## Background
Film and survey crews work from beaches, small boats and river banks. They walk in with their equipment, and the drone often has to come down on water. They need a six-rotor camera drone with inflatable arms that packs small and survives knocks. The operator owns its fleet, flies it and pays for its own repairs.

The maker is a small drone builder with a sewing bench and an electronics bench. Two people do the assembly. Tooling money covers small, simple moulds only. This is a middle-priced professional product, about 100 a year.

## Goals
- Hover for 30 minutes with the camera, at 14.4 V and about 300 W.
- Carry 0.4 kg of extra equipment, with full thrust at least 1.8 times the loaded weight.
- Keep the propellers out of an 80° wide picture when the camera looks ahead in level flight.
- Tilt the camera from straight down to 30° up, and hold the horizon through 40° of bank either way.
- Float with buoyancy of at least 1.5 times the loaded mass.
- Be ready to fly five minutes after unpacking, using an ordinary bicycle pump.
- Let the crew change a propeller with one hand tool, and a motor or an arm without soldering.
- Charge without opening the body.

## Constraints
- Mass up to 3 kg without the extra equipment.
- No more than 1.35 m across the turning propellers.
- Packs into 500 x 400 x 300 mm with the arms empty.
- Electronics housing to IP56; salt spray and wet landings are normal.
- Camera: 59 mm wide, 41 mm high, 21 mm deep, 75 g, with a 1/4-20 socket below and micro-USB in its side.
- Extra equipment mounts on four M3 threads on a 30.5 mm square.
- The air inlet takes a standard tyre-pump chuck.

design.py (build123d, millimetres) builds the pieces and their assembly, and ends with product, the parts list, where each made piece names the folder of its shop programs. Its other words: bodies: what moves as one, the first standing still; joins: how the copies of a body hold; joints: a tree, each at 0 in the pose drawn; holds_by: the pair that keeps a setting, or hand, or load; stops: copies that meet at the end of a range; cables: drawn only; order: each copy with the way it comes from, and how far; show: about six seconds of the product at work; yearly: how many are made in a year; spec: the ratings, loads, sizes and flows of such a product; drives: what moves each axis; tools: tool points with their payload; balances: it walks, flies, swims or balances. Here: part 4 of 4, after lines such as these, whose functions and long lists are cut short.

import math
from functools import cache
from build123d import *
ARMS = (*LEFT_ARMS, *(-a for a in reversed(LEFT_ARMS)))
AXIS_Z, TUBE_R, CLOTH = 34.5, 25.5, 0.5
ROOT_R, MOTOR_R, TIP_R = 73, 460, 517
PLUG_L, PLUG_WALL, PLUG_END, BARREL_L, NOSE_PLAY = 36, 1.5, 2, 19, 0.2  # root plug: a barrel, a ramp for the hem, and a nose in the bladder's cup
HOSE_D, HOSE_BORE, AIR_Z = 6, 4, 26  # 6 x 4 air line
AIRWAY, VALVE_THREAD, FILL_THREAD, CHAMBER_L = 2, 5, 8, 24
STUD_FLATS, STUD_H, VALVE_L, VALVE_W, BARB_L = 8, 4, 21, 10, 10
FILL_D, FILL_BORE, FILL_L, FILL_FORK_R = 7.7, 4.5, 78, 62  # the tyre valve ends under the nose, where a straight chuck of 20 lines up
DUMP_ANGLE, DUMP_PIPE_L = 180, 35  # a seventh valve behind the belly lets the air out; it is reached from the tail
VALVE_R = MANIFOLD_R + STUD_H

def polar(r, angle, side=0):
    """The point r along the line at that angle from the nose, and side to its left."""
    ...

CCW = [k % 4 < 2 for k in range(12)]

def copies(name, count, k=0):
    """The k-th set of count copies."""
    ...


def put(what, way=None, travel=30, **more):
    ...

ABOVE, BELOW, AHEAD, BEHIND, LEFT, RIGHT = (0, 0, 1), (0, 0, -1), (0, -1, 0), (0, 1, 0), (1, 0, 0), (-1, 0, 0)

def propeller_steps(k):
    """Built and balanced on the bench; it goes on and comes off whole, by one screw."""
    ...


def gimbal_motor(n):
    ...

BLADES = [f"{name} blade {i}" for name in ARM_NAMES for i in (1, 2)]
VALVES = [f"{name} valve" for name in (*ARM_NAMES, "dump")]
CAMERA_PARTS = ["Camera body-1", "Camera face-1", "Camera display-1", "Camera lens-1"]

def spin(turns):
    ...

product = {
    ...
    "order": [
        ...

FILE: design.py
        {"group": "deck", "steps": [put("Deck-1"), put(copies("Soft mount", 4), ABOVE), put("Flight controller-1", ABOVE), put(["Gimbal controller-1", "Aerial coupler-1"], ABOVE)]},
        {"group": "mast", "steps": [put("Mast foot-1"), put("Mast rod-1", ABOVE), put("Mast head-1", ABOVE), put("Static membrane-1", ABOVE)]},
        {"group": "gimbal", "steps": [put("Roll arm-1"), put(["Roll bush-1", "Roll pin-1"], AHEAD), put("Pitch arm-1", AHEAD), put(copies("Corner screw", 2), BEHIND),
                                      put("Pitch pin-1", LEFT), put(gimbal_motor(2), LEFT), put(copies("Pitch screw", 4), RIGHT)]},
        {"group": "lid", "steps": [put("Lid-1"), put(copies("Lid insert", 10), BELOW), put(["Receiver-1", "Aerial-1"], BELOW, 70),
                                   put("Mast seal-1", ABOVE), put("@mast", ABOVE), put("Mast nut-1", BELOW, 70), put("Positioning module-1", ABOVE), put("Mast cap-1", ABOVE),
                                   put([*copies("Gimbal damper", 4), "Gimbal grommet-1"], AHEAD), put(gimbal_motor(1), AHEAD),
                                   *[put([c for part in parts for c in copies(f"Damper {part}", 4)], path=[[0, 40, 0], [0, 0, -60]])
                                     for parts in (["spacer"], ["washer"], ["screw", "seal"])],
                                   put("@gimbal", AHEAD), put(copies("Roll screw", 4), AHEAD, 70),
                                   put("Cradle cheek-1", LEFT), put("Cheek bush-1", LEFT), put(copies("Cheek screw", 4), LEFT), put(["Gimbal sensor-1", "Camera plug-1"], LEFT),
                                   put("Camera pad-1", LEFT), put("Camera shelf-1", BELOW), put(copies("Shelf screw", 2), BELOW), put(CAMERA_PARTS, LEFT, 70), put("Camera screw-1", BELOW)]},
        put("Tray-1"), put(copies("Tray insert", 16) + copies("Payload insert", 4), BELOW), put(copies("Tray insert", 22)[16:] + copies("Heat insert", 6), ABOVE, 40),
        put([*copies("Gland seal", 6), "Breather seal-1", *copies("Panel seal", 2)], BELOW, 40),
        *[step for n in range(1, 7) for step in ({"group": f"gland {n}", "steps": [put(f"Cable gland-{n}"), put(f"Motor socket-{n}", ABOVE)]}, put(f"@gland {n}", BELOW, 55))],
        put(copies("Gland nut", 6), ABOVE), put("Breather-1", BELOW), put(["Breather nut-1", *copies("Switch nut", 2)], ABOVE, 40), put(["Main switch-1", "Charge socket-1"], BELOW),
        put("Heat seal-1", ABOVE, 40), put("@heat plate", ABOVE, 50), put(copies("Heat screw", 6), ABOVE, 40), put("@manifold", BELOW, 50), put(copies("Manifold screw", 2), BELOW),
        *[step for k, a in enumerate(ARMS) for step in (put(f"@arm {k + 1}", (*polar(1, a), 0), 130), put(copies("Arm screw", 2, k), BELOW, 50))],
        put("@belly", BELOW, 45), put(copies("Belly screw", 2), BELOW), put(copies("Tie screw", 6), BELOW),
        put(copies("Motor plug", 6), ABOVE), put("@power board", ABOVE), put(copies("Spacer", 4), ABOVE), put(copies("Board screw", 2), ABOVE),
        put(copies("Controller plug", 6), AHEAD, 12), put("@deck", ABOVE), put(copies("Deck screw", 4), ABOVE),
        put("Battery pad-1", ABOVE), put("Battery-1", ABOVE, 50), put("Battery strap-1", in_place="threaded"), put("Charge plug-1", RIGHT, 15),
        put("Main plug-1", ABOVE),  # with the main switch off: the craft stays dead until it is closed
        put("Lid seal-1", ABOVE, 60), put("@lid", ABOVE, 80), put(copies("Lid screw", 10), BELOW, 45),
        *[step for k in range(6) for step in propeller_steps(k)],
    ],
    "show": [
        {"move": {blade: -70 if CCW[i] else 70 for i, blade in enumerate(BLADES)}, "seconds": 0.7},
        {"move": {**spin(1), **dict.fromkeys(BLADES, 0)}, "seconds": 1},
        {"move": {**spin(5), "gimbal pitch": -90}, "seconds": 1.4, "steady": True},
        {"move": {**spin(8), "gimbal pitch": -30, "gimbal roll": 35}, "seconds": 1, "steady": True},
        {"move": {**spin(11), "gimbal pitch": 25, "gimbal roll": -35}, "seconds": 1, "steady": True},
        {"move": {**spin(14), "gimbal pitch": 0, "gimbal roll": 0}, "seconds": 1, "steady": True},
    ],
    "spec": {
        "grams": 2200,
        # A rotor gives 9.5 N for 0.17 N m at 7,000 rpm, which the pack reaches down to 13.5 V: 2.3 times the craft's weight, and 2 times with its payload.
        # At 2.5 kg it hovers at 4,600 rpm on 300 W, so half an hour takes 87% of the pack's 173 Wh.
        "size": [1030, None, None], "volts": 14.4, "watts": 300, "run_hours": 0.5, "ip": 56,  # the IP number is the pod's
        "loads": [*[{"on": f"Hub-{k + 1}", "newtons": 9.5, "way": ABOVE} for k in range(6)]],  # peak thrust
        "flows": [{"of": "air", "bar": 2, "in": [*polar(VALVE_R + FILL_L - 2, 0), AIR_Z], "out": out, "open": {valve: 90}, "shut": {valve: 0}, "bore": AIRWAY}
                  for valve, out in zip(VALVES, [*[[*polar(ROOT_R + PLUG_L + 20, a), AXIS_Z] for a in ARMS],
                                                 [*polar(VALVE_R + DUMP_PIPE_L + VALVE_L + BARB_L - 2, DUMP_ANGLE), AIR_Z]])],
    },
}
